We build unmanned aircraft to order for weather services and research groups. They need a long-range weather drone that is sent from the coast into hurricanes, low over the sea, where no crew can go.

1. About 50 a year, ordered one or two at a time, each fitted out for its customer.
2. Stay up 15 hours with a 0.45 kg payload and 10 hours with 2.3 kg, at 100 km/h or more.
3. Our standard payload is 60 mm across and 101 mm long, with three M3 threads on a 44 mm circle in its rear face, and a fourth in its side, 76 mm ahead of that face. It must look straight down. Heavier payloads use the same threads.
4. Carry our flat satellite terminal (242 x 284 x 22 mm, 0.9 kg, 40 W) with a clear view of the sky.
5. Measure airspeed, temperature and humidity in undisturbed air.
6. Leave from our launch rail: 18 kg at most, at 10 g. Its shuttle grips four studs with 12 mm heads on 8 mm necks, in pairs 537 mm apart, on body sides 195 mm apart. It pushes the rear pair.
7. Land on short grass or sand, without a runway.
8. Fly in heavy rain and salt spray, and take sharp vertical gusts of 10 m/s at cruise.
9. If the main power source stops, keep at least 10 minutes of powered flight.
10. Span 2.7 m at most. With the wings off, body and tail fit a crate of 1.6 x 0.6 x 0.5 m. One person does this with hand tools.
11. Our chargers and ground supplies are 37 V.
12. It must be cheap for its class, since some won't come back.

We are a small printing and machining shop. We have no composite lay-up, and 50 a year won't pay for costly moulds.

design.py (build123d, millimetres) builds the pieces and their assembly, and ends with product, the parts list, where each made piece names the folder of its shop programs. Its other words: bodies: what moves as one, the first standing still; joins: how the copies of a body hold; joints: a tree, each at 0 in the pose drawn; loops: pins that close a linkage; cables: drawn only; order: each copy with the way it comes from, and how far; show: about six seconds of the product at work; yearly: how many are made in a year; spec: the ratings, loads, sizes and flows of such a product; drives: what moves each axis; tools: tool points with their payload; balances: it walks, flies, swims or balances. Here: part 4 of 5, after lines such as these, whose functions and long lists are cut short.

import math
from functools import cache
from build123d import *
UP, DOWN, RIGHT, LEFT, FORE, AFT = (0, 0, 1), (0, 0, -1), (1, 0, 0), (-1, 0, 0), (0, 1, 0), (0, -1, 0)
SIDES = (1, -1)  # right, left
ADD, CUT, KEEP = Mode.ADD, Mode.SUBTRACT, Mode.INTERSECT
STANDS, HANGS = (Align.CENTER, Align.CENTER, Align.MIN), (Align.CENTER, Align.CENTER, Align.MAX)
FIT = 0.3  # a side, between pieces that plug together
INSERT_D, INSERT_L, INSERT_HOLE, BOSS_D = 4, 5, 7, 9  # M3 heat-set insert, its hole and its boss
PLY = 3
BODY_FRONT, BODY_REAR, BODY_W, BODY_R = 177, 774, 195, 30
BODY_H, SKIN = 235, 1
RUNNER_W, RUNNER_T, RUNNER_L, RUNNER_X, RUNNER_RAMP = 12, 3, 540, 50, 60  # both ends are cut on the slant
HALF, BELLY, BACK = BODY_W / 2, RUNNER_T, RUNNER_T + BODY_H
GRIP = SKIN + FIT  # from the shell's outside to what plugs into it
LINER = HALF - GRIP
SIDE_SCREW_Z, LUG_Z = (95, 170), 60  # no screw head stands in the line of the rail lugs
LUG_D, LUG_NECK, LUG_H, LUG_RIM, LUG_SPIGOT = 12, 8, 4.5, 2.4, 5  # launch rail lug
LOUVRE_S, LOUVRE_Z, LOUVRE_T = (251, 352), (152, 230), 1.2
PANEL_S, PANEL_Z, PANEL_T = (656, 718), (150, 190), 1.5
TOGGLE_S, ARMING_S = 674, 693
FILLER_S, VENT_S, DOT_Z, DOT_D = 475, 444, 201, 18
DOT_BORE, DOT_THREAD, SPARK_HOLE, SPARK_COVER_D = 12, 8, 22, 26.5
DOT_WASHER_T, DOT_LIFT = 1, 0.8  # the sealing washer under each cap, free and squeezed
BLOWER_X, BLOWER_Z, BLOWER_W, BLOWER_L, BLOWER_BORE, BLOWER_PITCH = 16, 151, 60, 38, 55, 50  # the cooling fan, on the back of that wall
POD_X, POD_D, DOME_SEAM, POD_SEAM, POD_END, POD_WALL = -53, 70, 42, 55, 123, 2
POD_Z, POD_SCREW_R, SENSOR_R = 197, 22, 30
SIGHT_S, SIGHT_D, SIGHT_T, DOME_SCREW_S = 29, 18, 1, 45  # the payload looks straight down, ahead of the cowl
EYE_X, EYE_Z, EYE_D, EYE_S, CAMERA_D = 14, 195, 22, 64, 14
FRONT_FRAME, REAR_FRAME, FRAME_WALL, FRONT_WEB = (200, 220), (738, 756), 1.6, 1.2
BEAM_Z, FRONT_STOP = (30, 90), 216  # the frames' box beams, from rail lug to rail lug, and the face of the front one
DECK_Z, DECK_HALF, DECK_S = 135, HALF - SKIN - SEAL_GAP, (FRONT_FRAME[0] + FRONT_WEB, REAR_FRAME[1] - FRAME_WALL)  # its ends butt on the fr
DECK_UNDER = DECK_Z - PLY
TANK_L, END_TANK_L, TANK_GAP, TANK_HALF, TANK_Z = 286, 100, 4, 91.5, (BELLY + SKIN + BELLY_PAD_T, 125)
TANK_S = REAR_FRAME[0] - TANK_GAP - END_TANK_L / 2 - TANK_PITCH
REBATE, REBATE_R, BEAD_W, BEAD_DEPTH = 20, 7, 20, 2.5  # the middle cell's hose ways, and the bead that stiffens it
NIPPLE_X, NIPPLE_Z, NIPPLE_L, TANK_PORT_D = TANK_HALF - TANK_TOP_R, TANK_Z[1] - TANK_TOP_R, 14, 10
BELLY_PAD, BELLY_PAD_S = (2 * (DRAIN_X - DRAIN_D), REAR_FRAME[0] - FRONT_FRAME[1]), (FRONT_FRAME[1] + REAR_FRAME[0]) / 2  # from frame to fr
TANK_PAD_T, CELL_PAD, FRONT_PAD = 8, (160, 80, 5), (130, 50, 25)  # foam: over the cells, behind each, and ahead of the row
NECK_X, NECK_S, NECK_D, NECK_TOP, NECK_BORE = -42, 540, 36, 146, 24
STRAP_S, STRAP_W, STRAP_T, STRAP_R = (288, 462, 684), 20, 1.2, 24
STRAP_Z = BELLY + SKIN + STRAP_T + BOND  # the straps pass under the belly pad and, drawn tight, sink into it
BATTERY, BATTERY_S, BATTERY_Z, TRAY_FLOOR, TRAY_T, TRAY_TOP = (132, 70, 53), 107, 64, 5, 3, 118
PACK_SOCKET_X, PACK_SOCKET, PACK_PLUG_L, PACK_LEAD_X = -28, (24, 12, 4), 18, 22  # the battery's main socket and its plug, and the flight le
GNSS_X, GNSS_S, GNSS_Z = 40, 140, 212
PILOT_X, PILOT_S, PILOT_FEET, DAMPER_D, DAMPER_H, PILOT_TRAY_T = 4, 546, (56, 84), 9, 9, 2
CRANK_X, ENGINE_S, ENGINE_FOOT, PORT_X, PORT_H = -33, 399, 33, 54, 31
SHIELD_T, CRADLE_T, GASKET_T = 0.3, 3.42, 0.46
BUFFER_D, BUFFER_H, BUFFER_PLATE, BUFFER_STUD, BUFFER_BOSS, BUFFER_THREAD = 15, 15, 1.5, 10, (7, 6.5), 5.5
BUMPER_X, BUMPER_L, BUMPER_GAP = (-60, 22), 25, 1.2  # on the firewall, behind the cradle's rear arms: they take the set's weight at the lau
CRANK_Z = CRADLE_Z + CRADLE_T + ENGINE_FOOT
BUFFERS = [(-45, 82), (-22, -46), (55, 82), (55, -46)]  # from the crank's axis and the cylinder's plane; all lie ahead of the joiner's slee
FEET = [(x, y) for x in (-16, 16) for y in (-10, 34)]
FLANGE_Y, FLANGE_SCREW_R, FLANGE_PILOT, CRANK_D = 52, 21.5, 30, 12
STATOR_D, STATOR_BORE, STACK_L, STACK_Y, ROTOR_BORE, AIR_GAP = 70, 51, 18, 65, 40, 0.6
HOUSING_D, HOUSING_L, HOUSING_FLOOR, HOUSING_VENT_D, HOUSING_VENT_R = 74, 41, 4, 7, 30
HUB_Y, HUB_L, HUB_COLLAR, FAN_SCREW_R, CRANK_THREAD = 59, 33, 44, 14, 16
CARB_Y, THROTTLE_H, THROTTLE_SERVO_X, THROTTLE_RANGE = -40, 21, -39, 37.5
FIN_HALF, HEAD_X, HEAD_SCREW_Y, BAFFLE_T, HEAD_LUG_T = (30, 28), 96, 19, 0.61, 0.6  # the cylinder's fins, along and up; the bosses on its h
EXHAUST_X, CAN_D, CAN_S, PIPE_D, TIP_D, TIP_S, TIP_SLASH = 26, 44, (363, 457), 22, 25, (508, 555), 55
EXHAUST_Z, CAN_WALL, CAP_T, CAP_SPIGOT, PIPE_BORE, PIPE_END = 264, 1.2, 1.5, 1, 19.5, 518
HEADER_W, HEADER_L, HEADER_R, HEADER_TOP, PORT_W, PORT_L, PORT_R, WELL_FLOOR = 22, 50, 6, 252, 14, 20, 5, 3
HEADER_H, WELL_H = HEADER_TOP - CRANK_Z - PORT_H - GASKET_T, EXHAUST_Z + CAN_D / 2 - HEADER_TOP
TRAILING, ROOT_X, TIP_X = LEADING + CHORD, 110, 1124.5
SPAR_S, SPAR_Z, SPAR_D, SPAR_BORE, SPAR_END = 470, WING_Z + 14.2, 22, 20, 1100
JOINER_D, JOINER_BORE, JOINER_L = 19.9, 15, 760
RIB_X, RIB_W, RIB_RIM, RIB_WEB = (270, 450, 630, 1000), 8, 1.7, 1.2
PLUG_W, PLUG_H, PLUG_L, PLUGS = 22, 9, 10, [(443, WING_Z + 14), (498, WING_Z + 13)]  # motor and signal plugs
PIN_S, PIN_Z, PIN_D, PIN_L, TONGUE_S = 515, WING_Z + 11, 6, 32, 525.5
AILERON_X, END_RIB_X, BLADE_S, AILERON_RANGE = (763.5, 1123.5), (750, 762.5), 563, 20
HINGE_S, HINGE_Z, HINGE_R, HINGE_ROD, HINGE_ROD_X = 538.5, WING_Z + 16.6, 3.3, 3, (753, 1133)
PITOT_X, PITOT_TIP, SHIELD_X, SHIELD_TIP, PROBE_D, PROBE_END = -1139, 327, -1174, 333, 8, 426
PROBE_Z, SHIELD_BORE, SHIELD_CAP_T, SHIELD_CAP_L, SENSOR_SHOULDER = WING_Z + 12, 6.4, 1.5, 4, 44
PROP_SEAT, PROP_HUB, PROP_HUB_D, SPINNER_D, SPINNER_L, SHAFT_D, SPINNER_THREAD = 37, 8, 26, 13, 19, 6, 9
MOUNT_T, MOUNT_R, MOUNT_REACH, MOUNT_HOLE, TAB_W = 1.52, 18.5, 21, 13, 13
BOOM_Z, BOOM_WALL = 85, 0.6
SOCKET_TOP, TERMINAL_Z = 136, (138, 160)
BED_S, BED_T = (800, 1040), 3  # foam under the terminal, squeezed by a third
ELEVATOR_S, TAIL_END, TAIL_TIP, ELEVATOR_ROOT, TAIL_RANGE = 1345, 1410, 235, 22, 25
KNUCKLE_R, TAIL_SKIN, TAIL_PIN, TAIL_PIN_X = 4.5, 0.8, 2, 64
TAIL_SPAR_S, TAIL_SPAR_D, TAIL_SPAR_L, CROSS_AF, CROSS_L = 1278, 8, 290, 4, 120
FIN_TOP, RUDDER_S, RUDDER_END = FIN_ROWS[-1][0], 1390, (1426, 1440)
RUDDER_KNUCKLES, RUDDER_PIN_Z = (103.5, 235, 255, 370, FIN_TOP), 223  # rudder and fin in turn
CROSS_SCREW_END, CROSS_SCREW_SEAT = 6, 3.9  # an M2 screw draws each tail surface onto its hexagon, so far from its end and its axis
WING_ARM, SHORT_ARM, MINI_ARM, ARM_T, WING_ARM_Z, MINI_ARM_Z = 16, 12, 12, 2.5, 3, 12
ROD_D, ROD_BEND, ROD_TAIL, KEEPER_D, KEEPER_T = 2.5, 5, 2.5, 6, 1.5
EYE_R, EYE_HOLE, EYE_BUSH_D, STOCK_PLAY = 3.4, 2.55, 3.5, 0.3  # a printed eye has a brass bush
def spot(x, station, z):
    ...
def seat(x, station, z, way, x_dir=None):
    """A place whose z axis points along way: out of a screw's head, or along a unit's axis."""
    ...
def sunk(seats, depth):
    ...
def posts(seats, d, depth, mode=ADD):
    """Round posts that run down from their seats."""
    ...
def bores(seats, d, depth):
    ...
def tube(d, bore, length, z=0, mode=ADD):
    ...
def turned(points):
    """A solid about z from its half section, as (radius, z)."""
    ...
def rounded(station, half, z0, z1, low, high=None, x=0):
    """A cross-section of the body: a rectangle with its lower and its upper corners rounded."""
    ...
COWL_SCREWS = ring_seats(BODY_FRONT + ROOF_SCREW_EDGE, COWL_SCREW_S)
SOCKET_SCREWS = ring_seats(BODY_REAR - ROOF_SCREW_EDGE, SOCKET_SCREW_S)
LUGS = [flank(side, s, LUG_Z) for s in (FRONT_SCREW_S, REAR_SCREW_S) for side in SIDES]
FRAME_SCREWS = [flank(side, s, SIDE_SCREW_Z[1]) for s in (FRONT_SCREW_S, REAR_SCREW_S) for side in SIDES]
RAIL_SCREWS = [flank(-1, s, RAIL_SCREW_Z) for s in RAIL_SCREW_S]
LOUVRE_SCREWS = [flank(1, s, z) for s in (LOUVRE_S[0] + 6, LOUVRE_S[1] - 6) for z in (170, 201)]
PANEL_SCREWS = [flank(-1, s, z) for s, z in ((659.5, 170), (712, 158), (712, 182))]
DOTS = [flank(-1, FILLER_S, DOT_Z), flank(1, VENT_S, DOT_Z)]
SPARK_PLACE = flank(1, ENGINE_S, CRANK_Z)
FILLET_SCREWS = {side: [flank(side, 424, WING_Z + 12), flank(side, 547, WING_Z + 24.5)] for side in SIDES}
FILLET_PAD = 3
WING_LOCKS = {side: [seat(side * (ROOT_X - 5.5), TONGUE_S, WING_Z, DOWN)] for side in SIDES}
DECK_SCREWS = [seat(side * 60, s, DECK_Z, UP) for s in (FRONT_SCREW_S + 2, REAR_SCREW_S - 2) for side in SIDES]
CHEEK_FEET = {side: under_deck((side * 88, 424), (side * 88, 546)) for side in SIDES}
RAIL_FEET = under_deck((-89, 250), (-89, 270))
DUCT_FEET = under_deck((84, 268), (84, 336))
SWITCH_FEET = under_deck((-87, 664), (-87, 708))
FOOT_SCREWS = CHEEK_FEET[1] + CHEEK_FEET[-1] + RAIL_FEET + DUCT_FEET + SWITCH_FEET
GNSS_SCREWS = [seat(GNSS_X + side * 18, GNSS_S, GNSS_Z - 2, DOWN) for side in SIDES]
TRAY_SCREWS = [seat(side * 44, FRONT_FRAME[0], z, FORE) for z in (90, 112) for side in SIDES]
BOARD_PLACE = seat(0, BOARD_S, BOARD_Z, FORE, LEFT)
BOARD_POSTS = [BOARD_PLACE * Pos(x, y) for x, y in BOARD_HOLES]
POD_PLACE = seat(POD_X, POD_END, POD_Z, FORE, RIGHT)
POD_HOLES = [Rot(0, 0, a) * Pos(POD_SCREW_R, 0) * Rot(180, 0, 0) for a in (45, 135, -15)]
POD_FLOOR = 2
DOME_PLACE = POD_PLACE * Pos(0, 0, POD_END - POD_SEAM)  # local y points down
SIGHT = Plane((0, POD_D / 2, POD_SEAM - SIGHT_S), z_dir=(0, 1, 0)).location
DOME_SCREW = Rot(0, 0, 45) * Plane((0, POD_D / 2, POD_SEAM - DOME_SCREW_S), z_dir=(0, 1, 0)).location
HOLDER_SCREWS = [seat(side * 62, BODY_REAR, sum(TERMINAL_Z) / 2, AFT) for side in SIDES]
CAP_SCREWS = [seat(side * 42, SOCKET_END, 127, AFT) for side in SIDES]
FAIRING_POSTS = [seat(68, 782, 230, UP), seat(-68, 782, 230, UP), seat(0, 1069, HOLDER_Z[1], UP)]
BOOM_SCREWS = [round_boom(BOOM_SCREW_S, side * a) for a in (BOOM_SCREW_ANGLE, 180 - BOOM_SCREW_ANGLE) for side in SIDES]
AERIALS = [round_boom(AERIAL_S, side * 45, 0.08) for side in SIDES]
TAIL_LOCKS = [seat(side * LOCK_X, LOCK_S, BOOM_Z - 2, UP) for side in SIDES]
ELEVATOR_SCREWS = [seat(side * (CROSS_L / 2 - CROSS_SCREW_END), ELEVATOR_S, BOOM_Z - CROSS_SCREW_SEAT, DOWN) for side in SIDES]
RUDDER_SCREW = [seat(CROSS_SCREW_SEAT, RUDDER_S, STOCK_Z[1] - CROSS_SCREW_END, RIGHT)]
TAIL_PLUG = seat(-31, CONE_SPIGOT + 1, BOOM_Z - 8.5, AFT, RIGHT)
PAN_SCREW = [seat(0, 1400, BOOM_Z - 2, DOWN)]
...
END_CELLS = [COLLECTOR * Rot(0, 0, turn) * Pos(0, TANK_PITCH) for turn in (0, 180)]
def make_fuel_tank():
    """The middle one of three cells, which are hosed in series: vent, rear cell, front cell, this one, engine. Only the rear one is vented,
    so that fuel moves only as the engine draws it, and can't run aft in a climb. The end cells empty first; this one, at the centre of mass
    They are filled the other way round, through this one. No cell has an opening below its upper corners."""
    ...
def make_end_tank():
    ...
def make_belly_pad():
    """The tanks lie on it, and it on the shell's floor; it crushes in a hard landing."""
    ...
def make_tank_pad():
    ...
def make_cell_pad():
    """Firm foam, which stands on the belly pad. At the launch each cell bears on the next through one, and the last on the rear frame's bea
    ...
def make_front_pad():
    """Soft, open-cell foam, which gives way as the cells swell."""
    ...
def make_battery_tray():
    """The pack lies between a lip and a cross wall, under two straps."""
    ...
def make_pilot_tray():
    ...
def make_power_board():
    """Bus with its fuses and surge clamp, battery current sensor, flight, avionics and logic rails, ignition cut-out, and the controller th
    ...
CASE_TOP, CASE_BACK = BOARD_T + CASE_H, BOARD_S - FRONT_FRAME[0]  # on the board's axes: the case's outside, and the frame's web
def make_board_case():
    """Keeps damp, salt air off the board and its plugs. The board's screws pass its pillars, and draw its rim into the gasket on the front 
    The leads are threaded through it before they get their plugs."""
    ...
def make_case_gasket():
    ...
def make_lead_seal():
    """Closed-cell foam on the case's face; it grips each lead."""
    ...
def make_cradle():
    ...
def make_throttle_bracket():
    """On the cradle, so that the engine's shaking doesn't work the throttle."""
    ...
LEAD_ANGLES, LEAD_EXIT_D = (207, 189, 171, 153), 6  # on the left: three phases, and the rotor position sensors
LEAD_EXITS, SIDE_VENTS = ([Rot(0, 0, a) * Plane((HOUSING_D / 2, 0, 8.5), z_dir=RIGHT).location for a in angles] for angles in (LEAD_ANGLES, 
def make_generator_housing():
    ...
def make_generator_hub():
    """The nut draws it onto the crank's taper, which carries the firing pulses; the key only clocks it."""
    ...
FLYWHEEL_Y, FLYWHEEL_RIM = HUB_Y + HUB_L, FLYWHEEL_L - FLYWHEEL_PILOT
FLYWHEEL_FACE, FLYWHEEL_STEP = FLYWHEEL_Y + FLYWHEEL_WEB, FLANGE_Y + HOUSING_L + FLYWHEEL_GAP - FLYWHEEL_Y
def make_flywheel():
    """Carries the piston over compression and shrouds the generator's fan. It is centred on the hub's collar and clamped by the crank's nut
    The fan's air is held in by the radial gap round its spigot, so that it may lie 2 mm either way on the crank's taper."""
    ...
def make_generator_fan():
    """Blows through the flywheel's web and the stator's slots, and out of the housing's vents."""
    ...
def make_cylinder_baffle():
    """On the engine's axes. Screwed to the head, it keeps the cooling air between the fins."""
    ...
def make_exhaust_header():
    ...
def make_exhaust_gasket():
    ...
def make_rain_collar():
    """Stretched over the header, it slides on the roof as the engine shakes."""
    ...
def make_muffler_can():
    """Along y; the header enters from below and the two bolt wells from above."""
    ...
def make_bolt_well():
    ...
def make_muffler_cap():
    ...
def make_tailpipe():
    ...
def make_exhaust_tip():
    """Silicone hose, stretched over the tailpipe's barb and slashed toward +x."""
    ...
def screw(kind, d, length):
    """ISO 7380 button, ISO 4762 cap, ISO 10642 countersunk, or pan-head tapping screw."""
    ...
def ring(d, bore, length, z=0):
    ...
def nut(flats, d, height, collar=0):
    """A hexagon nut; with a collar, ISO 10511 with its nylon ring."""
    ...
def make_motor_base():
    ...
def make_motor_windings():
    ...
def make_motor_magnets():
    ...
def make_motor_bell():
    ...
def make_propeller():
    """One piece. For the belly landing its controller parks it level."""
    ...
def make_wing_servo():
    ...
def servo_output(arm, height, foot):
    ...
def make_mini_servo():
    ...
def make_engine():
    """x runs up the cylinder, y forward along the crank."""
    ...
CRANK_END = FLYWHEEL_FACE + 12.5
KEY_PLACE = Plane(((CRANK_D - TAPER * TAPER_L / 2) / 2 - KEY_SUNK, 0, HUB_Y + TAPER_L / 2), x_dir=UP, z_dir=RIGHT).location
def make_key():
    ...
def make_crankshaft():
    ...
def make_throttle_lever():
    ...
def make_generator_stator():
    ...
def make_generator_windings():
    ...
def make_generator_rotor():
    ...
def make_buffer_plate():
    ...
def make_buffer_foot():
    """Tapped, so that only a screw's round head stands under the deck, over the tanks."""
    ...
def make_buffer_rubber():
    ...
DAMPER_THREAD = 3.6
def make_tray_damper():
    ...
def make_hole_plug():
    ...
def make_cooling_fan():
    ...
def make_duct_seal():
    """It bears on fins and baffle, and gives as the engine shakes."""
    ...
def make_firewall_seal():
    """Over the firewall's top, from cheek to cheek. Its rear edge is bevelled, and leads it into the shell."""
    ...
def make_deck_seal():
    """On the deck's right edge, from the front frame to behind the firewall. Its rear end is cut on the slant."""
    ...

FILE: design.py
def make_head_sensor():
    """A ring lug under the baffle's rear screw; its barrel points along x."""
    with BuildPart() as sensor:
        tube(7, 3.2, HEAD_LUG_T)
        with Locations((5, 0)):
            Box(6, 4, HEAD_LUG_T, align=STANDS)
        with Locations((11, 0)):
            Box(8, 4, 3.5, align=STANDS)
    return sensor.part


def unit(length, width, height, fins=0):
    """A sealed box with two M3 holes underneath and a keyed socket at each end of its top."""
    with BuildPart() as box:
        with BuildSketch():
            RectangleRounded(length, width, 3)
        extrude(amount=height)
        chamfer(box.faces().sort_by(Axis.Z)[-1].edges(), 1)
        if fins:
            with Locations((0, 0, height)):
                with GridLocations(1, 4, 1, fins):
                    Box(length - 26, 1.6, 4, align=STANDS)
        with Locations((length / 2 - 7, 0, height), (7 - length / 2, 0, height)):
            Box(8, 20, 4, align=STANDS)
        bores([Pos(way * UNIT_PITCH / 2, 0) * Rot(180, 0, 0) for way in SIDES], 3, 6)
    return box.part


def unit_size(name):
    x, y, z = UNITS[name][2]
    return (y, x, z) if y > 55 else (x, y, z)


def make_battery():
    """Its main socket lies between the straps. The flight and switch leads leave the potting at its rear edge and end in plugs, so that it comes out with the board's case shut."""
    with BuildPart() as pack:
        Box(*BATTERY, align=STANDS)
        fillet(pack.edges().filter_by(Axis.Y), 6)
        with Locations((PACK_LEAD_X, 3.5 - BATTERY[1] / 2, BATTERY[2])):
            Box(14, 7, 2)
        with Locations((PACK_SOCKET_X, 0, BATTERY[2])):
            Box(*PACK_SOCKET, align=STANDS)
    return pack.part


def strap(half, z0, z1, low, high, width):
    with BuildPart() as loop:
        extrude(rounded(0, half + STRAP_T, z0 - STRAP_T, z1 + STRAP_T, low + STRAP_T, high + STRAP_T), width / 2, both=True)
        extrude(rounded(0, half, z0, z1, low, high), width / 2, both=True, mode=CUT)
    return loop.part


STOPPER_TUBES = [(5, 4), (-6, 2), (2, -6)]  # feed, fill, and the hose from the front cell
STOPPER_TUBE_D, STOPPER_TUBE_WALL = (4, 4, 5), 0.7  # they stretch hoses of 3, 3 and 4 bore


def make_tank_stopper():
    """The feed ends in a limp hose with a weighted felt filter, which follows the fuel; the fill tube reaches the floor, so that the pump also drains all three cells."""
    depth = NECK_TOP - TANK_Z[0] - 3.5
    with BuildPart() as stopper:
        tube(NECK_BORE + 3, 0, 10, -10)  # as its screw swells it
        tube(NECK_BORE + 4, 0, 3)
        for at, d in zip(STOPPER_TUBES, STOPPER_TUBE_D):
            posts([Pos(*at, 14)], d, 26)
        posts([Pos(*STOPPER_TUBES[0], -11)], 5, depth - 11)
        posts([Pos(*STOPPER_TUBES[0], 18 - depth)], 10, 18)
        posts([Pos(*STOPPER_TUBES[1], 0)], STOPPER_TUBE_D[1], depth)
        for at, d in zip(STOPPER_TUBES, STOPPER_TUBE_D):
            bores([Pos(*at, 14)], d - 2 * STOPPER_TUBE_WALL, depth + 14)
    return stopper.part


def make_tank_nipple():
    """Hoses are wired on behind its two barbs. The inner one goes on first and is fed in through the port; then the flange is welded round with hot gas and rod."""
    def barb(way):
        return [(2.1, 3 * way), (2.1, (NIPPLE_L - 5) * way), (2.6, (NIPPLE_L - 5) * way), (2, NIPPLE_L * way), (1.5, NIPPLE_L * way)]

    spigot = TANK_PORT_D / 2 - 0.05
    return turned([(spigot, -3), (spigot, 0), (7, 0), (7, 2), (2.1, 2), *barb(1), *barb(-1)[::-1]])


def make_fuel_fitting():
    """Flush with the chassis, which can thus slide out of the shell. The hose is wired on behind the barb."""
    return turned([(DOT_THREAD / 2, 0), (DOT_BORE / 2, 0), (DOT_BORE / 2, -10), (2, -10), (2, -13), (2.5, -13), (1.8, -15.5), (1.3, -15.5), (1.3, -9), (DOT_THREAD / 2, -9)])


def fuel_cap(bore, depth):
    """It screws home on the fitting's face with its O-ring, and squeezes its washer on the skin. The filler stays on: the fuelling probe alone opens
    the sprung valve at the end of its mouth, which shuts again as the probe comes out."""
    r, end = DOT_D / 2, -GRIP - 8
    with BuildPart() as cap:
        add(turned([(0, 4), (r - 2, 4), (r, 2), (r, DOT_LIFT), (DOT_BORE / 2, DOT_LIFT), (DOT_BORE / 2, -GRIP), (DOT_THREAD / 2, -GRIP), (DOT_THREAD / 2, end), (0, end)]))
        bores([Pos(0, 0, 4)], bore, depth)
    return cap.part


def connector(pins):
    with BuildPart() as body:
        with BuildSketch():
            RectangleRounded(PLUG_W, PLUG_H, 2)
        extrude(amount=PLUG_L if pins else -PLUG_L)
        posts([Pos(x, y) for x in (-6, 0, 6) for y in (-2, 2)], 2, 6 if pins else 7, ADD if pins else CUT)
    return body.part


def make_toggle_switch():
    with BuildPart() as switch:
        Box(13.2, 12.2, 9.7, align=HANGS)
        tube(6, 0, 9)
        with Locations((0, 0, 9)):
            Cone(1.2, 1.5, 10.5, align=STANDS)
    return switch.part


def arming(pins):
    """The socket has a flange behind its holder, the plug a head that two fingers hook under."""
    with BuildPart() as body:
        with BuildSketch():
            RectangleRounded(*ARMING, 1)
        extrude(amount=10 if pins else -ARMING_L)
        with BuildSketch(Plane.XY.offset(10 if pins else -ARMING_L)):
            RectangleRounded(ARMING[0] + 4, ARMING[1] + (14 if pins else 4), 3)
        extrude(amount=ARMING_FLANGE)
        posts([Pos(0, way * 5.5) for way in SIDES], 4.5, 9, ADD if pins else CUT)
    return body.part


def make_aerial():
    with BuildPart() as aerial:
        add(turned([(0, -9), (3, -9), (3, 0), (4.5, 0), (4.5, 7), (3.2, 8), (3, 43), (2, 44), (0, 44)]))
    return aerial.part


TERMINAL_SOCKET = (-68, 810)


def make_terminal():
    with BuildPart() as terminal:
        add(terminal_body())
        fillet(terminal.faces().sort_by(Axis.Z)[-1].edges(), 1.5)
        bores([seat(*TERMINAL_SOCKET, TERMINAL_Z[0], DOWN)], 18, 8)
    return terminal.part


ON_SENSOR = Pos(0, 0, POD_END - POD_SEAM - POD_FLOOR)  # from the sensor's axes to the dome's
SENSOR_HOLES = POD_HOLES + sunk([ON_SENSOR * DOME_SCREW], POD_D / 2 - SENSOR_R)


def make_weather_sensor():
    """Its lens and its radar aerial, in the nose beside it, look down."""
    with BuildPart() as sensor:
        add(turned([(0, -6), (6, -6), (6, 0), (SENSOR_R, 0), (SENSOR_R, 84), (22, 101), (0, 101)]))
        posts(sunk([ON_SENSOR * SIGHT], POD_D / 2 - SENSOR_R), 14, 12)
        bores(SENSOR_HOLES, 3, 6)
    return sensor.part


def make_pitot_probe():
    """Total pressure at the mouth, and a ring of static holes five diameters back."""
    with BuildPart() as probe:
        tube(PROBE_D, 0, PITOT_L)
        fillet(probe.edges().sort_by(Axis.Z)[-1], 2)
        tube(3, 0, -20, PITOT_L, CUT)
        bores([Rot(0, 0, 90 * k) * Plane((PROBE_D / 2, 0, PITOT_L - 5 * PROBE_D), z_dir=RIGHT).location for k in range(4)], 0.8, 2)
    return probe.part


def make_camera():
    return turned([(0, 1.5), (5, 0.8), (CAMERA_D / 2, 0), (CAMERA_D / 2, -14), (9, -14), (9, -28), (0, -28)])


def make_air_data_sensor():
    with BuildPart() as sensor:
        Box(24, 20, 8, align=STANDS)
        posts([Plane((x, 15, 5), z_dir=FORE).location for x in (2, 9)], 2.5, 6)
    return sensor.part


# ---------------------------------------------------------------- fasteners and copies

def on(places, seats):
    return [place * hole for place in places for hole in seats]


def both(seats):
    return seats[1] + seats[-1]


WASHER_T, BUFFER_WASHER_T, AERIAL_SEAT, AERIAL_GRIP = 0.8, 1, 0.7, 3.5
# Every machine screw goes in with medium thread locker, those of the muffler with the high-temperature kind.
SCREWS = {  # name: size, seats under the heads
    "Cowl screw": ("ISO7380 M3x6", COWL_SCREWS),
    "Socket screw": ("ISO7380 M3x6", SOCKET_SCREWS),
    "Chassis screw": ("ISO7380 M3x6", FRAME_SCREWS + RAIL_SCREWS),
    "Lug screw": ("ISO10642 M3x16", sunk(LUGS, -LUG_H)),
    "Louvre screw": ("ISO7380 M3x8", sunk(LOUVRE_SCREWS, -LOUVRE_T)),
    "Panel screw": ("ISO7380 M3x8", sunk(PANEL_SCREWS, -PANEL_T)),
    "Root fairing screw": ("ISO7380 M3x10", sunk(both(FILLET_SCREWS), -FILLET_PAD)),
    "Wing lock screw": ("ISO7380 M3x8", both(WING_LOCKS)),
    "Deck screw": ("ISO7380 M3x8", DECK_SCREWS + FOOT_SCREWS + UNIT_SCREWS),
    "Damper screw": ("ISO7380 M3x6", DAMPER_FEET),
    "Pilot tray screw": ("ISO7380 M3x5", [PILOT_PLACE * Pos(x, y, PILOT_TRAY_T) for x, y in PILOT_HOLES]),
    "Autopilot screw": ("ISO7380 M3x6", [PILOT_PLACE * Pos(0, way * UNIT_PITCH / 2) * Rot(180, 0, 0) for way in SIDES]),
    "Buffer screw": ("ISO7380 M4x8", BUFFER_FEET),
    "Front bay screw": ("ISO7380 M3x6", GNSS_SCREWS),
    "Case screw": ("ISO4762 M3x40", sunk(BOARD_POSTS, -CASE_TOP)),
    "Battery tray screw": ("ISO7380 M3x8", sunk(TRAY_SCREWS, -TRAY_T)),
    "Pod screw": ("ISO7380 M3x8", sunk(on([POD_PLACE], POD_HOLES), -POD_FLOOR)),
    "Holder screw": ("ISO7380 M3x8", sunk(HOLDER_SCREWS + CAP_SCREWS + FAIRING_POSTS, -3)),
    "Boom screw": ("ISO7380 M3x8", sunk(BOOM_SCREWS, -WASHER_T)),
    "Tail lock screw": ("ISO7380 M3x12", sunk(TAIL_LOCKS, -7)),
    "Cross screw": ("ISO10642 M2x6", ELEVATOR_SCREWS + RUDDER_SCREW),
    "Pan screw": ("TAPPING 2.2x6.5", PAN_SCREW),
    "Tip screw": ("ISO7380 M3x6", both(TIP_SCREWS)),
    "Cover screw": ("TAPPING 2.2x6.5", both(COVER_SCREWS)),
    "Servo screw": ("TAPPING 2.2x6.5", sunk(lug_seats("right aileron") + lug_seats("left aileron") + lug_seats("elevator") + ear_seats("rudder") + ear_seats("throttle"), -2)),
    "Motor screw": ("ISO7380 M3x6", sunk(on(MOTORS, MOTOR_HOLES), -MOUNT_T)),
    "Mount screw": ("ISO7380 M3x6", on(MOTORS, TAB_SCREWS)),
    "Housing screw": ("ISO7380 M4x10", sunk(on([CRANK], FLANGE_HOLES), -FLANGE_Y - HOUSING_FLOOR)),
    "Fan screw": ("ISO7380 M3x10", sunk(on([CRANK], FAN_HOLES), -FLYWHEEL_FACE - 3)),
    "Baffle screw": ("ISO7380 M3x6", [ENGINE * place * Pos(0, 0, BAFFLE_T + lug) for place, lug in zip(HEAD_SCREWS, (0, HEAD_LUG_T))]),
    "Cooling fan screw": ("ISO4762 M3x45", sunk(BLOWER_INSERTS, -BLOWER_L)),
    "Dome screw": ("ISO7380 M3x10", [DOME_PLACE * DOME_SCREW]),
    "Engine screw": ("ISO4762 M5x12", [CRADLE * Pos(x, y) * Rot(180, 0, 0) for x, y in FEET]),
    "Bracket screw": ("ISO7380 M3x6", [CRADLE * Pos(x, y, CRADLE_T + 3) for x, y in BRACKET_HOLES]),
    "Muffler screw": ("ISO4762 M5x45", sunk(on([HEADER], WELLS), -HEADER_H - WELL_FLOOR)),
}
INSERTS = {  # piece that holds them: their seats
    "Nose cowl-1": sunk(COWL_SCREWS, GRIP) + BLOWER_INSERTS,
    "Front frame-1": sunk(LUGS[:2], LUG_SPIGOT) + sunk(FRAME_SCREWS[:2], GRIP) + sunk(DECK_SCREWS[:2], PLY) + BOARD_POSTS + TRAY_SCREWS,
    "Rear frame-1": sunk(LUGS[2:], LUG_SPIGOT) + sunk(FRAME_SCREWS[2:], GRIP) + sunk(DECK_SCREWS[2:], PLY),
    "Right wing cheek-1": sunk(FILLET_SCREWS[1], GRIP) + sunk(CHEEK_FEET[1], PLY),
    "Left wing cheek-1": sunk(FILLET_SCREWS[-1], GRIP) + sunk(CHEEK_FEET[-1], PLY),
    "Deck rail-1": sunk(RAIL_SCREWS, GRIP) + sunk(RAIL_FEET, PLY),
    "Switch frame-1": sunk(PANEL_SCREWS, GRIP) + sunk(SWITCH_FEET, PLY),
    "Cooling duct-1": sunk(LOUVRE_SCREWS, GRIP) + sunk(DUCT_FEET, PLY),
    "Boom socket-1": sunk(SOCKET_SCREWS, GRIP) + HOLDER_SCREWS + CAP_SCREWS + FAIRING_POSTS[:2],
    "Rear holder-1": FAIRING_POSTS[2:],
    "Tail cone-1": sunk(BOOM_SCREWS[:2], BOOM_WALL + FIT + 0.3),
    "Tail pan-1": sunk(BOOM_SCREWS[2:], BOOM_WALL + FIT + 0.3) + TAIL_LOCKS + TRIM_INSERTS,
    "Right root rib-1": sunk(WING_LOCKS[1], 3),
    "Left root rib-1": sunk(WING_LOCKS[-1], 3),
    "Right tip cap-1": sunk(TIP_SCREWS[1], CELL + 0.3),
    "Left tip cap-1": sunk(TIP_SCREWS[-1], CELL + 0.3),
    "Nacelle-1": sunk(on(MOTORS[:1], TAB_SCREWS), MOUNT_T),
    "Nacelle-2": sunk(on(MOTORS[1:], TAB_SCREWS), MOUNT_T),
}
INSERT_LIST = [(host, place) for host, seats in INSERTS.items() for place in seats]
WING_LINKS, MINI_LINKS = ("right aileron", "left aileron", "elevator"), ("rudder", "throttle")
EYE_BUSHES = [Plane(LINKS[name]["eyes"][1], z_dir=LINKS[name]["axis"]).location for name in ("right aileron", "left aileron", "elevator", "rudder")]
KEEPERS = [Plane(eye, z_dir=link["axis"]).location * Pos(0, 0, -KEEPER_T - 0.2) for link in LINKS.values() for eye in link["eyes"]]
TAIL_SIDES = [Pos(), Pos(0, 0, BOOM_Z) * Rot(0, 180, 0) * Pos(0, 0, -BOOM_Z)]
CONNECTORS = [seat(side * LINER, station, z, (side, 0, 0), FORE) for side in SIDES for station, z in PLUGS] + [TAIL_PLUG]
BUFFER_PLACES = [CRADLE * Pos(x, y, -BUFFER_H) for x, y in BUFFERS]
BUMPER_WASHERS = [place * Pos(0, 0, -SHIELD_T - PLY) * Rot(180, 0, 0) for place in BUMPERS]
BUFFER_NUTS = sunk(BUFFER_PLACES, -BUFFER_H - CRADLE_T) + sunk(BUMPER_WASHERS, -BUFFER_WASHER_T)
HEAD_SENSOR = seat(CRANK_X + HEAD_X + BAFFLE_T, ENGINE_S + HEAD_SCREW_Y, CRANK_Z, RIGHT, DOWN)
MUFFLER = spot(EXHAUST_X, sum(CAN_S) / 2, EXHAUST_Z)
ARMING_PLACE = seat(-LINER, ARMING_S, SWITCH_Z, LEFT, FORE)
TANK_PADS = [Pos(spot(0, s, DECK_UNDER - STRAP_T - TANK_PAD_T)) for s in STRAP_S]
CELL_PADS = [seat(0, s, TANK_Z[0] + CELL_PAD[1] / 2, FORE, RIGHT) for s in (TANK_S - TANK_L / 2, TANK_S + TANK_L / 2 + TANK_GAP, REAR_FRAME[0])]
NIPPLES = on(END_CELLS, END_PORTS)
LEAD_SLEEVES = on([CRANK * Pos(0, 0, FLANGE_Y)], LEAD_EXITS)
AUTOPILOT, GNSS = (72, 44, 20), (44, 44, 10)


def spanwise(x, station, z):
    """A place on each side, whose z axis points outboard."""
    return [seat(side * x, station, z, (side, 0, 0)) for side in SIDES]


def copies(piece, places):
    return [place * piece for place in places]


def screws(name):
    standard, size = SCREWS[name][0].split()
    kind = {"ISO7380": "button", "ISO4762": "cap", "ISO10642": "sunk", "TAPPING": "tapping"}[standard]
    return copies(screw(kind, *map(float, size.lstrip("M").split("x"))), SCREWS[name][1])


if __name__ == "__main__":
    assembly = Compound(children=[
        make_fuselage_shell(),  # Fuselage shell-1
        *copies(make_belly_runner(), [Pos(spot(side * RUNNER_X, (BODY_FRONT + BODY_REAR) / 2, 0)) for side in SIDES]),  # Belly runner
        make_chassis_stop(),  # Chassis stop-1
        *copies(make_rail_lug(), LUGS),  # Rail lug
        make_nose_cowl(),  # Nose cowl-1
        POD_PLACE * make_pod_body(),  # Pod body-1
        DOME_PLACE * make_pod_dome(),  # Pod dome-1
        DOME_PLACE * SIGHT * ring(SIGHT_D, 0, SIGHT_T, -SIGHT_T),  # Infrared window-1
        POD_PLACE * Pos(0, 0, POD_FLOOR) * make_weather_sensor(),  # Weather sensor-1
        seat(EYE_X, EYE_S, EYE_Z, FORE) * make_camera(),  # Camera-1
        make_exhaust_fairing(),  # Exhaust fairing-1
        make_louvre_panel(),  # Louvre panel-1
        make_switch_panel(),  # Switch panel-1
        seat(SWITCH_X + 2, TOGGLE_S, SWITCH_Z, LEFT, FORE) * make_toggle_switch(),  # Master switch-1
        *copies(nut(10, 6, 3.2), [seat(SWITCH_X, TOGGLE_S, SWITCH_Z, LEFT)] + sunk(AERIALS, AERIAL_GRIP + 3.2)),  # Panel nut
        ARMING_PLACE * arming(False),  # Arming socket-1
        ARMING_PLACE * arming(True),  # Arming plug-1
        *copies(make_fuel_fitting(), sunk(DOTS, GRIP)),  # Fuel fitting
        *copies(ring(DOT_D, DOT_BORE, DOT_WASHER_T), DOTS),  # Cap washer
        DOTS[0] * fuel_cap(4, 8),  # Filler cap-1
        DOTS[1] * fuel_cap(2.6, 14),  # Vent cap-1
        SPARK_PLACE * make_hole_plug(),  # Hole plug-1
        make_deck(),  # Deck-1
        make_front_frame(),  # Front frame-1
        make_rear_frame(),  # Rear frame-1
        make_right_wing_cheek(),  # Right wing cheek-1
        make_left_wing_cheek(),  # Left wing cheek-1
        seat(-SLEEVE_HALF, SPAR_S, SPAR_Z, RIGHT) * ring(SPAR_D, SPAR_BORE, 2 * SLEEVE_HALF),  # Joiner sleeve-1
        seat(-JOINER_L / 2, SPAR_S, SPAR_Z, RIGHT) * ring(JOINER_D, JOINER_BORE, JOINER_L),  # Wing joiner-1
        make_firewall(),  # Firewall-1
        make_firewall_facing(),  # Firewall facing-1
        make_firewall_seal(),  # Firewall seal-1
        *copies(make_deck_seal(), [Pos(0, 0, DECK_Z - PLY / 2) * Rot(0, turn, 0) for turn in (0, 180)]),  # Deck seal
        make_heat_shield(),  # Heat shield-1
        make_deck_rail(),  # Deck rail-1
        make_switch_frame(),  # Switch frame-1
        make_cooling_duct(),  # Cooling duct-1
        BLOWER * make_cooling_fan(),  # Cooling fan-1
        make_duct_seal(),  # Duct seal-1
        COLLECTOR * make_fuel_tank(),  # Fuel tank-1
        *copies(make_end_tank(), END_CELLS),  # End tank
        *copies(make_tank_nipple(), NIPPLES),  # Tank nipple
        Pos(spot(0, BELLY_PAD_S, BELLY + SKIN)) * make_belly_pad(),  # Belly pad-1
        Pos(spot(NECK_X, NECK_S, NECK_TOP)) * make_tank_stopper(),  # Tank stopper-1

        *copies(make_tank_pad(), TANK_PADS),  # Tank pad
        *copies(make_cell_pad(), CELL_PADS),  # Cell pad
        seat(0, FRONT_STOP, LUG_Z, AFT, RIGHT) * make_front_pad(),  # Front pad-1
        *copies(strap(TANK_HALF, STRAP_Z, DECK_UNDER - STRAP_T, STRAP_R, REBATE, STRAP_W), [Pos(0, -s) for s in STRAP_S]),  # Tank strap
        make_battery_tray(),  # Battery tray-1
        Pos(spot(0, BATTERY_S, BATTERY_Z)) * make_battery(),  # Battery-1
        *copies(strap(BATTERY[0] / 2, BATTERY_Z - TRAY_FLOOR, BATTERY_Z + BATTERY[2], 0.1, 6, 16), [Pos(0, way * 19 - BATTERY_S) for way in SIDES]),  # Battery strap
        BOARD_PLACE * make_power_board(),  # Power board-1
        BOARD_PLACE * Pos(0, 0, CASE_BACK) * make_case_gasket(),  # Case gasket-1
        BOARD_PLACE * make_board_case(),  # Board case-1
        BOARD_PLACE * Pos(0, 0, CASE_TOP) * make_lead_seal(),  # Lead seal-1
        Pos(spot(GNSS_X, GNSS_S, GNSS_Z)) * unit(*GNSS),  # Navigation aerial-1
        UNIT_PLACES["ignition"] * unit(*unit_size("ignition")),  # Ignition unit-1
        UNIT_PLACES["computer"] * unit(*unit_size("computer"), 9),  # Mission computer-1
        *copies(unit(*unit_size("right"), 6), [UNIT_PLACES["right"], UNIT_PLACES["left"]]),  # Motor controller
        UNIT_PLACES["starter"] * unit(*unit_size("starter"), 8),  # Starter controller-1
        UNIT_PLACES["radio"] * unit(*unit_size("radio")),  # Radio-1
        UNIT_PLACES["regulator"] * unit(*unit_size("regulator"), 5),  # Servo regulator-1
        *copies(make_tray_damper(), [PILOT_PLACE * Pos(x, y, -DAMPER_H) for x, y in PILOT_HOLES]),  # Tray damper
        PILOT_PLACE * make_pilot_tray(),  # Pilot tray-1
        PILOT_PLACE * Pos(0, 0, PILOT_TRAY_T) * Rot(0, 0, 90) * unit(*AUTOPILOT),  # Autopilot-1
        *copies(make_buffer_foot(), BUFFER_PLACES),  # Buffer foot
        *copies(make_buffer_plate(), on(BUFFER_PLACES, [Pos(0, 0, BUFFER_H) * Rot(180, 0, 0)])),  # Buffer plate
        *copies(make_buffer_rubber(), BUFFER_PLACES),  # Buffer rubber
        *copies(make_buffer_plate(), BUMPERS),  # Bumper plate
        *copies(ring(BUFFER_D, 0, BUMPER_L - BUFFER_PLATE, BUFFER_PLATE), BUMPERS),  # Bumper rubber
        *copies(ring(12, 4.3, BUFFER_WASHER_T), BUMPER_WASHERS),  # Buffer washer
        *copies(nut(7, 4, 3.2, 1.8), BUFFER_NUTS),  # Buffer nut
        CRADLE * make_cradle(),  # Cradle-1
        CRADLE * Pos(0, 0, CRADLE_T) * make_throttle_bracket(),  # Throttle bracket-1
        ENGINE * make_engine(),  # Engine-1
        ENGINE * make_cylinder_baffle(),  # Cylinder baffle-1
        HEAD_SENSOR * make_head_sensor(),  # Head sensor-1
        CRANK * make_crankshaft(),  # Crankshaft-1
        ENGINE * Pos(0, CARB_Y) * make_throttle_lever(),  # Throttle lever-1
        CRANK * KEY_PLACE * make_key(),  # Crank key-1
        CRANK * Pos(0, 0, FLANGE_Y) * make_generator_housing(),  # Generator housing-1
        *copies(ring(LEAD_EXIT_D, 4.2, 4.5, -3.2), LEAD_SLEEVES),  # Lead sleeve
        CRANK * Pos(0, 0, STACK_Y) * make_generator_stator(),  # Generator stator-1
        CRANK * Pos(0, 0, STACK_Y) * make_generator_windings(),  # Generator windings-1
        CRANK * Pos(0, 0, STACK_Y) * make_generator_rotor(),  # Generator rotor-1
        CRANK * Pos(0, 0, HUB_Y) * make_generator_hub(),  # Generator hub-1
        CRANK * Pos(0, 0, FLYWHEEL_Y) * make_flywheel(),  # Flywheel-1
        CRANK * Pos(0, 0, FLYWHEEL_FACE) * ring(16, 8.4, 1.6),  # Crank washer-1
        CRANK * Pos(0, 0, FLYWHEEL_FACE + 1.6) * nut(13, 8, 6.8, 2.4),  # Crank nut-1
        CRANK * Pos(0, 0, FLYWHEEL_FACE) * make_generator_fan(),  # Generator fan-1
        HEADER * Pos(0, 0, -GASKET_T) * make_exhaust_gasket(),  # Exhaust gasket-1
        HEADER * make_exhaust_header(),  # Exhaust header-1
        Pos(spot(CRANK_X + PORT_X, ENGINE_S, BACK)) * make_rain_collar(),  # Rain collar-1
        Pos(MUFFLER) * make_muffler_can(),  # Muffler can-1
        *copies(make_bolt_well(), sunk(on([HEADER], WELLS), -HEADER_H)),  # Bolt well
        seat(EXHAUST_X, CAN_S[0] + CAP_T, EXHAUST_Z, FORE) * make_muffler_cap(),  # Muffler cap-1
        seat(EXHAUST_X, CAN_S[1] - CAP_T, EXHAUST_Z, AFT) * make_tailpipe(),  # Tailpipe-1
        seat(EXHAUST_X, TIP_S[0], EXHAUST_Z, AFT, UP) * make_exhaust_tip(),  # Exhaust tip-1
        make_boom_socket(),  # Boom socket-1
        make_tail_boom(),  # Tail boom-1
        *copies(make_terminal_pad(), [Pos(spot(0, s, SOCKET_TOP)) for s in BED_S]),  # Terminal pad
        make_terminal(),  # Terminal-1
        make_front_holder(),  # Front holder-1
        make_rear_holder(),  # Rear holder-1
        make_rear_fairing(),  # Rear fairing-1
        make_tail_cone(),  # Tail cone-1
        make_tail_pan(),  # Tail pan-1
        *copies(ring(9, 3.2, WASHER_T), BOOM_SCREWS),  # Boom washer
        *copies(make_aerial(), sunk(AERIALS, AERIAL_SEAT)),  # Stub aerial
        seat(-TAIL_SPAR_L / 2, TAIL_SPAR_S, BOOM_Z, RIGHT) * ring(TAIL_SPAR_D, TAIL_SPAR_D - 2, TAIL_SPAR_L),  # Tail spar-1
        *copies(make_tailplane(), TAIL_SIDES),  # Tailplane
        make_right_elevator(),  # Right elevator-1
        make_left_elevator(),  # Left elevator-1
        *copies(make_elevator_pin(), spanwise(TAIL_PIN_X, ELEVATOR_S, BOOM_Z)),  # Elevator pin
        make_elevator_joiner(),  # Elevator joiner-1
        make_elevator_lever(),  # Elevator lever-1
        make_rudder(),  # Rudder-1
        Pos(spot(0, RUDDER_S, RUDDER_PIN_Z)) * make_rudder_pin(),  # Rudder pin-1
        make_rudder_stock(),  # Rudder stock-1
        make_tiller(),  # Tiller-1
        make_right_root_fairing(),  # Right root fairing-1
        make_left_root_fairing(),  # Left root fairing-1
        *copies(connector(False), CONNECTORS),  # Six-pin socket
        *copies(connector(True), CONNECTORS),  # Six-pin plug
        make_right_wing_skin(),  # Right wing skin-1
        make_left_wing_skin(),  # Left wing skin-1
        *copies(ring(SPAR_D, SPAR_BORE, SPAR_END - ROOT_X), spanwise(ROOT_X, SPAR_S, SPAR_Z)),  # Wing spar
        *copies(make_spar_stop(), spanwise(JOINER_L / 2 + FIT, SPAR_S, SPAR_Z)),  # Spar stop
        *copies(make_wing_rib(), [Pos(side * x, 0) for side in SIDES for x in RIB_X]),  # Wing rib
        make_right_root_rib(),  # Right root rib-1
        make_left_root_rib(),  # Left root rib-1
        *copies(ring(PIN_D, 0, PIN_L), spanwise(ROOT_X + 12 - PIN_L, PIN_S, PIN_Z)),  # Incidence pin
        make_right_servo_frame(),  # Right servo frame-1
        make_left_servo_frame(),  # Left servo frame-1
        make_right_servo_cover(),  # Right servo cover-1
        make_left_servo_cover(),  # Left servo cover-1
        make_right_end_rib(),  # Right end rib-1
        make_left_end_rib(),  # Left end rib-1
        *copies(ring(HINGE_ROD, 0, HINGE_ROD_X[1] - HINGE_ROD_X[0]), spanwise(HINGE_ROD_X[0], HINGE_S, HINGE_Z)),  # Hinge rod
        make_right_aileron_spar(),  # Right aileron spar-1
        make_left_aileron_spar(),  # Left aileron spar-1
        *copies(make_aileron_blade(), [Pos(side * sum(AILERON_X) / 2, 0) for side in SIDES]),  # Aileron blade
        make_right_tip_cap(),  # Right tip cap-1
        make_left_tip_cap(),  # Left tip cap-1
        PROBES[0] * make_pitot_probe(),  # Pitot probe-1
        PROBES[1] * make_humidity_probe(),  # Humidity probe-1
        PROBES[1] * Pos(0, 0, SHIELD_L) * make_probe_cap(),  # Probe cap-1
        PROBES[1] * Pos(0, 0, SENSOR_SHOULDER) * turned([(0, -24), (3.1, -24), (3.1, 0), (1, 0), (1, 16), (0, 17)]),  # Humidity sensor-1
        Pos(spot(SENSOR_X, SENSOR_S, SENSOR_Z)) * make_air_data_sensor(),  # Air data sensor-1
        *copies(make_nacelle(), MOTORS),  # Nacelle
        *copies(make_motor_mount(), MOTORS),  # Motor mount
        *copies(make_motor_base(), MOTORS),  # Motor base
        *copies(make_motor_windings(), MOTORS),  # Motor windings
        *copies(make_motor_magnets(), MOTORS),  # Motor magnets
        *copies(make_motor_bell(), MOTORS),  # Motor bell
        *copies(make_propeller(), sunk(MOTORS, -PROP_SEAT)),  # Propeller
        *copies(make_spinner(), sunk(MOTORS, -PROP_SEAT - PROP_HUB)),  # Spinner
        *copies(make_wing_servo(), [LINKS[name]["case"] for name in WING_LINKS]),  # Flat servo
        *copies(servo_output(WING_ARM, WING_ARM_Z, -5.9), [LINKS[name]["output"] for name in WING_LINKS[:2]]),  # Flat servo arm
        LINKS["elevator"]["output"] * servo_output(SHORT_ARM, WING_ARM_Z, -5.9),  # Short servo arm-1
        *copies(make_mini_servo(), [LINKS[name]["case"] for name in MINI_LINKS]),  # Mini servo
        *copies(servo_output(MINI_ARM, MINI_ARM_Z, 2.1), [LINKS[name]["output"] for name in MINI_LINKS]),  # Mini servo arm
        *copies(make_aileron_pushrod(), [LINKS[name]["rod"] for name in WING_LINKS[:2]]),  # Aileron pushrod
        LINKS["elevator"]["rod"] * make_elevator_pushrod(),  # Elevator pushrod-1
        LINKS["rudder"]["rod"] * make_rudder_pushrod(),  # Rudder pushrod-1
        LINKS["throttle"]["rod"] * make_throttle_pushrod(),  # Throttle pushrod-1
        *copies(ring(EYE_BUSH_D, EYE_HOLE, ARM_T), EYE_BUSHES),  # Eye bush
        *copies(ring(KEEPER_D, ROD_D - 0.09, KEEPER_T), KEEPERS),  # Keeper
        *copies(ring(INSERT_D, 3, INSERT_L, -INSERT_L), [place for _, place in INSERT_LIST]),  # Insert
        *screws("Cowl screw"),  # Cowl screw
        *screws("Socket screw"),  # Socket screw
        *screws("Chassis screw"),  # Chassis screw
        *screws("Lug screw"),  # Lug screw
        *screws("Louvre screw"),  # Louvre screw
        *screws("Panel screw"),  # Panel screw
        *screws("Root fairing screw"),  # Root fairing screw
        *screws("Wing lock screw"),  # Wing lock screw
        *screws("Deck screw"),  # Deck screw
        *screws("Damper screw"),  # Damper screw
        *screws("Pilot tray screw"),  # Pilot tray screw
        *screws("Autopilot screw"),  # Autopilot screw
        *screws("Front bay screw"),  # Front bay screw
        *screws("Case screw"),  # Case screw
        *screws("Buffer screw"),  # Buffer screw
        *screws("Battery tray screw"),  # Battery tray screw
        *screws("Pod screw"),  # Pod screw
        *screws("Holder screw"),  # Holder screw
        *screws("Boom screw"),  # Boom screw
        *screws("Tail lock screw"),  # Tail lock screw
        *screws("Cross screw"),  # Cross screw
        *screws("Pan screw"),  # Pan screw
        *screws("Tip screw"),  # Tip screw
        *screws("Cover screw"),  # Cover screw
        *screws("Servo screw"),  # Servo screw
        *screws("Motor screw"),  # Motor screw
        *screws("Mount screw"),  # Mount screw
        *screws("Housing screw"),  # Housing screw
        *screws("Fan screw"),  # Fan screw
        *screws("Baffle screw"),  # Baffle screw
        *screws("Cooling fan screw"),  # Cooling fan screw
        *screws("Dome screw"),  # Dome screw
        *screws("Engine screw"),  # Engine screw
        *screws("Bracket screw"),  # Bracket screw
        *screws("Muffler screw"),  # Muffler screw
    ])


# ---------------------------------------------------------------- product

GREY, CARBON, DARK, BLACK = "#b2b2ad paint", "#676465 carbon fibre", "#5f6163 plastic", "black plastic"
LAMINATE = "phenolic laminate"
MADE = [  # material, finish, pieces
    (LAMINATE, CARBON, ["Fuselage shell", "Right wing skin", "Left wing skin"]),
    (LAMINATE, DARK, ["Aileron blade", "Pilot tray", "Belly runner"]),
    (LAMINATE, "#9d9e9c paint", ["Tail boom"]),
    ("PA12", GREY, ["Nose cowl", "Pod body", "Pod dome", "Louvre panel", "Boom socket", "Front holder", "Rear holder", "Rear fairing", "Tail cone", "Tail pan", "Tailplane", "Right elevator", "Left elevator",
                    "Rudder", "Right root fairing", "Left root fairing", "Right tip cap", "Left tip cap", "Nacelle"]),
    ("PA12", "#858580 paint", ["Exhaust fairing"]),
    ("PA12", DARK, ["Switch panel", "Right end rib", "Left end rib", "Right servo cover", "Left servo cover"]),
    ("PA12", "#f6f6f2 plastic", ["Right aileron spar", "Left aileron spar", "Front frame", "Rear frame", "Right wing cheek", "Left wing cheek", "Deck rail", "Switch frame", "Cooling duct", "Throttle bracket",
                                 "Generator fan", "Right root rib", "Left root rib", "Right servo frame", "Left servo frame", "Spar stop", "Elevator lever", "Tiller", "Battery tray", "Wing rib", "Chassis stop",
                                 "Board case"]),
    ("plywood", "birch", ["Deck", "Firewall"]),
    ("HDPE", "#e8e6da plastic", ["Fuel tank", "End tank"]),
    ("foam", BLACK, ["Tank pad", "Cell pad", "Front pad", "Belly pad", "Terminal pad", "Case gasket", "Lead seal"]),
    ("silicone", "#38383a rubber", ["Exhaust tip"]),
    ("rubber FKM", "black rubber", ["Rain collar"]),
    ("aluminium 5052-H32", "aluminium", ["Heat shield", "Firewall facing", "Cylinder baffle"]),
    ("aluminium 1050-H14", "aluminium", ["Exhaust gasket"]),
    ("aluminium 5052-H32", "black anodised", ["Motor mount"]),
    ("aluminium 6061-T6", "aluminium", ["Rail lug", "Cradle", "Generator housing", "Spinner", "Humidity probe", "Probe cap", "Exhaust header", "Bolt well", "Muffler can", "Muffler cap", "Tailpipe"]),
    ("aluminium 7075-T6", "aluminium", ["Generator hub"]),
    ("steel C45", "zinc steel", ["Flywheel"]),
    ("stainless steel 304", "stainless steel", ["Elevator pin", "Rudder pin", "Elevator joiner", "Rudder stock"]),
    ("stainless spring steel 301", "stainless steel", ["Aileron pushrod", "Elevator pushrod", "Rudder pushrod", "Throttle pushrod"]),
    ("FR4", "green", ["Power board"]),
]


def thread(d, start, end, male=False, pitch=None):
    return {"male": male, "d": d, "pitch": pitch or {2: 0.4, 3: 0.5, 4: 0.7, 5: 0.8, 6: 1, 8: 1.25}[d], "from": list(start), "to": list(end)}


def tapped(seats, d, depth):
    return [thread(d, place.position, (place * Pos(0, 0, -depth)).position) for place in seats]


def bought(name, material, finish, grams, threads=None):
    return {"bought": name, "material": material, "finish": finish, "grams": grams, **({"threads": threads} if threads else {})}


def carbon(name, d, bore, length):
    return bought(f"carbon fibre {name} {d:g}{f' x {bore:g}' * bool(bore)}, {length:g} long", "carbon fibre", "#2a2a2c carbon fibre", round(math.pi / 4 * (d * d - bore * bore) * length * 0.00155, 1))


def sealed(name, finish, grams):
    return bought(name, "aluminium", finish, grams, tapped([Pos(way * UNIT_PITCH / 2, 0) * Rot(180, 0, 0) for way in SIDES], 3, 6))


BUFFER = "rubber buffer mount 15 x 15 M4, stud 10 mm and tapped hole, chloroprene"
BUMPER = "rubber stop buffer 15 x 25 M4, one stud 10 mm, chloroprene 70 Shore A"
MOTOR = "brushless outrunner motor 4115, 210 KV, 37 V, 30 A peak, index Hall sensor, stainless bearings, M6 shaft"
PETROL = "two-stroke petrol engine 30 cc, 1.5 kW at 8500 rpm, side exhaust, taper crank, diaphragm carburettor with electronic mixture and cold start"
GENERATOR = "frameless brushless motor 70 x 18, bore 40, 1.25 N m, 4 N m peak, Hall sensors, wound for 34 V at 8500 rpm"
FLAT_SERVO = "sealed wing servo 30 x 10, metal gears 300:1, 7.4 V, 1.05 N m, 0.12 s"
MINI_SERVO = "sealed mini servo 35 x 15, metal gears 280:1, 7.4 V, 1 N m, 0.1 s"
BOUGHT = {
    "Motor base": bought(MOTOR, "aluminium", "aluminium", 38, tapped(MOTOR_HOLES, 3, 5.5)),
    "Motor windings": bought(MOTOR, "copper on silicon steel", "copper", 78),
    "Motor magnets": bought(MOTOR, "steel ring with magnets", "#55565a anodised", 46),
    "Motor bell": bought(MOTOR, "aluminium and steel", "aluminium", 32, [thread(6, (0, 0, PROP_SEAT + PROP_HUB), (0, 0, PROP_SEAT + PROP_HUB + 7), True)]),
    "Propeller": bought("propeller 14 x 12, two blades in one piece, bore 6 with flat", "PA6-GF30", "#77787b plastic", 37),
    "Engine": bought(PETROL, "aluminium", "cast aluminium", 720,
                     tapped([Plane((x, y, -ENGINE_FOOT), z_dir=DOWN).location for x, y in FEET] + on([Pos(PORT_X, 0, PORT_H)], WELLS), 5, 10) + tapped(on([Rot(-90, 0, 0) * Pos(0, 0, FLANGE_Y)], FLANGE_HOLES), 4, 7)
                     + tapped(HEAD_SCREWS, 3, 6)),
    "Crankshaft": bought(PETROL, "steel", "steel", 160, [thread(8, (0, 0, CRANK_END - CRANK_THREAD), (0, 0, CRANK_END), True)]),
    "Throttle lever": bought(PETROL, "brass", "brass", 8),
    "Generator stator": bought(GENERATOR, "laminated silicon steel, with the copper in its slots", "steel", 198),
    "Generator windings": bought(GENERATOR, "copper, varnished", "copper", 72),
    "Generator rotor": bought(GENERATOR, "steel ring with neodymium magnets", "nickel", 112),
    "Crank key": bought("parallel key DIN6885 A 3 x 3 x 10, steel C45", "steel C45", "bright steel", 0.66),
    "Crank washer": {"bought": "ISO7089 M8"},
    "Crank nut": {"bought": "ISO7040 M8"},
    "Lead sleeve": bought("braided glass sleeving 6 x 4.2", "glass fabric", "white fabric", 0.1),
    "Buffer plate": bought(BUFFER, "zinc steel", "zinc steel", 2.9, [thread(4, (0, 0, 0), (0, 0, -BUFFER_STUD), True)]),
    "Buffer foot": bought(BUFFER, "zinc steel", "zinc steel", 2.9, tapped([Rot(180, 0, 0)], 4, BUFFER_THREAD)),
    "Buffer rubber": bought(BUFFER, "rubber CR", "black rubber", 2.3),
    "Bumper plate": bought(BUMPER, "zinc steel", "zinc steel", 2.9, [thread(4, (0, 0, 0), (0, 0, -BUFFER_STUD), True)]),
    "Bumper rubber": bought(BUMPER, "rubber CR", "black rubber", 5),
    "Buffer washer": bought("large washer ISO7093 M4, stainless", "stainless steel", "stainless steel", 0.8),
    "Buffer nut": {"bought": "ISO10511 M4", "finish": "stainless steel"},
    "Tray damper": bought("vibration buffer 9 x 9 M3, two tapped holes", "steel plates on a bonded damping core", "black rubber", 1.6,
                          tapped([Rot(180, 0, 0), Pos(0, 0, DAMPER_H)], 3, DAMPER_THREAD)),
    "Hole plug": bought("hole plug 22 mm, flat head 26.5, panel 0.8 to 3.2", "PA66", BLACK, 1.55),  # over the spark plug
    "Flat servo": bought(FLAT_SERVO, "aluminium", "#8a1f1f anodised", 25),
    "Flat servo arm": bought(FLAT_SERVO, "aluminium and steel", "black anodised", 3),
    "Short servo arm": bought(FLAT_SERVO, "aluminium and steel", "black anodised", 3),
    "Mini servo": bought(MINI_SERVO, "aluminium", "#8a1f1f anodised", 33),
    "Mini servo arm": bought(MINI_SERVO, "aluminium and steel", "black anodised", 3),
    "Eye bush": bought("control horn bush for 2.5 mm rod, 3.5 x 2.5", "brass", "brass", 0.1),
    "Keeper": bought("push-on retainer for 2.5 mm rod", "stainless steel", "stainless steel", 0.15),
    "Battery": bought("sealed lithium-ion battery pack 10S2P 18650, IP67, 37 V, 6 Ah, 45 A, with 60 A fuse, protection, balancer, thermistor, sealed main socket, and plugged leads for a switch input and a flight output with its own switch and 10 A fuse",
                      "cells in a sealed sleeve with potted ends", "#2a4f9a plastic", 995),
    "Battery strap": bought("hook-and-loop strap 16", "fabric", "black fabric", 4),
    "Tank strap": bought("elastic hook-and-loop strap 20", "fabric", "black fabric", 9),
    "Motor controller": sealed("brushless motor controller 50 V, 40 A, limited to 20 A on the bus and 30 A a phase, with electric brake and propeller parking by an index sensor", "black anodised", 36),
    "Servo regulator": sealed("servo regulator 18 to 50 V in, 7.4 V 12 A out", "black anodised", 30),
    "Starter controller": sealed("four-quadrant starter-generator controller 60 V, 40 A, 120 A peak, Hall inputs, regulates bus voltage and charge current, CAN", "black anodised", 100),
    "Cooling fan": bought("sealed fan 60 x 60 x 38, 28 to 48 V, 30 W, 36 l/s, 1700 Pa, IP68, to 85 C, with speed input and tacho", "aluminium and PPS", BLACK, 130),
    "Duct seal": bought("self-adhesive duct gasket 62 x 68, 10 thick", "silicone sponge", "#9a3b2a rubber", 6),
    "Firewall seal": bought("flame-retardant sponge strip 3 x 3, one edge bevelled", "silicone sponge", "#9a3b2a rubber", 0.9),
    "Deck seal": bought("flame-retardant sponge strip 3 x 3", "silicone sponge", "#9a3b2a rubber", 1.1),
    "Head sensor": bought("cylinder head temperature sensor, NTC in an M3 ring lug, to 250 C", "brass", "nickel", 1.2),
    "Ignition unit": sealed("electronic ignition and mixture unit 7.4 V, 1 A, rev limit 10000 rpm", "aluminium", 95),
    "Mission computer": sealed("mission computer 12 to 48 V, 6 W, Ethernet and CAN", "#3a3c40 anodised", 70),
    "Autopilot": sealed("flight controller 7.4 V, 3 W, with inertial unit, barometer, servo rail and CAN", "#d9701e anodised", 62),
    "Navigation aerial": sealed("satellite navigation receiver with aerial and compass, 5 V", BLACK, 28),
    "Radio": sealed("two-aerial radio modem 900 MHz, 5 V, 1 W", "#3a3c40 anodised", 24),
    "Stub aerial": bought("stub aerial 900 MHz with M6 bulkhead foot", "brass and plastic", "#3a3a38 plastic", 6, [thread(6, (0, 0, 0), (0, 0, -9), True, 0.75)]),
    "Terminal": bought("flat satellite terminal 12 to 48 V, 40 W, without its stand", "PC", "#f1f2ea plastic", 900),
    "Weather sensor": bought("weather payload: sea-surface radiometer and radar altimeter, 12 to 48 V, 5 W", "aluminium", "black anodised", 450, tapped(SENSOR_HOLES, 3, 6)),
    "Infrared window": bought("germanium window 18 x 1, coated for 8 to 14 um", "germanium", "black glass", 1.4),
    "Pitot probe": bought("heated pitot-static probe 8 x 99 with drain, 7.4 V, 10 W, thermostat 60 C", "aluminium", "aluminium", 9),
    "Camera": bought("forward camera 5 V, lens barrel 14", "aluminium and glass", "black anodised", 12),
    "Air data sensor": bought("digital air data sensor 7.4 V, CAN, with a supply socket for the probe", "PBT", BLACK, 6),
    "Humidity sensor": bought("temperature and humidity sensor, 6.2 probe", "PBT", "white plastic", 2),
    "Master switch": bought("sealed toggle switch M6, two poles that close in turn, 3 A, with keyed plugs on its back", "brass and plastic", "nickel", 5, [thread(6, (0, 0, 0), (0, 0, 9), True, 0.75)]),  # off, electrics, ignition
    "Panel nut": {"bought": "ISO4035 M6x0.75", "finish": "stainless steel"},
    "Arming socket": bought("XT90 anti-spark socket with flange, 90 A", "PA6", "#c9a21a plastic", 8),
    "Arming plug": bought("XT90 loop plug with grip, 90 A", "PA6", "#2c2c2c plastic", 10),
    "Six-pin socket": bought("six-pin socket, 35 A a pin", "PA6", "#1f6b45 plastic", 3),
    "Six-pin plug": bought("six-pin plug, 35 A a pin", "PA6", "#1f6b45 plastic", 3),
    "Fuel fitting": bought("flush fuel fitting M8, for 3 to 4 mm hose", "aluminium", "black anodised", 2, tapped([Pos()], DOT_THREAD, 9)),
    "Filler cap": bought("self-closing filler valve M8, dry break, opened by the fuelling probe, with FKM seat and O-ring", "aluminium", "black anodised", 4, [thread(DOT_THREAD, (0, 0, -GRIP), (0, 0, -GRIP - 8), True)]),
    "Vent cap": bought("vent cap M8 with pressure, vacuum and roll-over valve, flame gauze and FKM O-ring", "aluminium", "black anodised", 4, [thread(DOT_THREAD, (0, 0, -GRIP), (0, 0, -GRIP - 8), True)]),
    "Tank stopper": bought("expanding fuel tank stopper 24 with two tubes of 4 and one of 5, pickup hose and felt clunk", "rubber NBR", "black rubber", 26),
    "Cap washer": bought("sealing washer 18 x 12 x 1", "rubber FKM", "black rubber", 0.25),
    "Tank nipple": bought("weld-on tank fitting for a 10 hole, with a barb for 4 mm hose on each side", "HDPE", "#e8e6da plastic", 0.7),
    "Wing spar": carbon("tube", SPAR_D, SPAR_BORE, SPAR_END - ROOT_X),
    "Wing joiner": carbon("joiner tube, ground to h9,", JOINER_D, JOINER_BORE, JOINER_L),
    "Joiner sleeve": carbon("tube", SPAR_D, SPAR_BORE, 2 * SLEEVE_HALF),
    "Tail spar": carbon("tube", TAIL_SPAR_D, TAIL_SPAR_D - 2, TAIL_SPAR_L),
    "Hinge rod": carbon("rod", HINGE_ROD, 0, HINGE_ROD_X[1] - HINGE_ROD_X[0]),
    "Incidence pin": carbon("rod", PIN_D, 0, PIN_L),
    "Boom washer": bought("large washer ISO7093 M3, stainless", "stainless steel", "stainless steel", 0.35),
    "Insert": {"bought": "INSERT M3x5"},
    **{name: {"bought": size, "finish": "blackened steel" if name in ("Muffler screw", "Holder screw", "Tail lock screw") else "stainless steel"} for name, (size, _) in SCREWS.items()},
}
PIECES = {name: {"folder": name.lower().replace(" ", "_"), "material": material, "finish": finish} for material, finish, names in MADE for name in names} | BOUGHT
PIECES["Spinner"]["threads"] = [thread(SHAFT_D, (0, 0, 0), (0, 0, SPINNER_THREAD))]
PIECES["Elevator joiner"]["threads"] = tapped(sunk(ELEVATOR_SCREWS, CROSS_SCREW_SEAT - CROSS_AF / 2), 2, CROSS_AF)
PIECES["Rudder stock"]["threads"] = tapped(sunk(RUDDER_SCREW, CROSS_SCREW_SEAT - CROSS_AF / 2), 2, CROSS_AF)
PIECES["Bolt well"]["inside"] = "black paint"
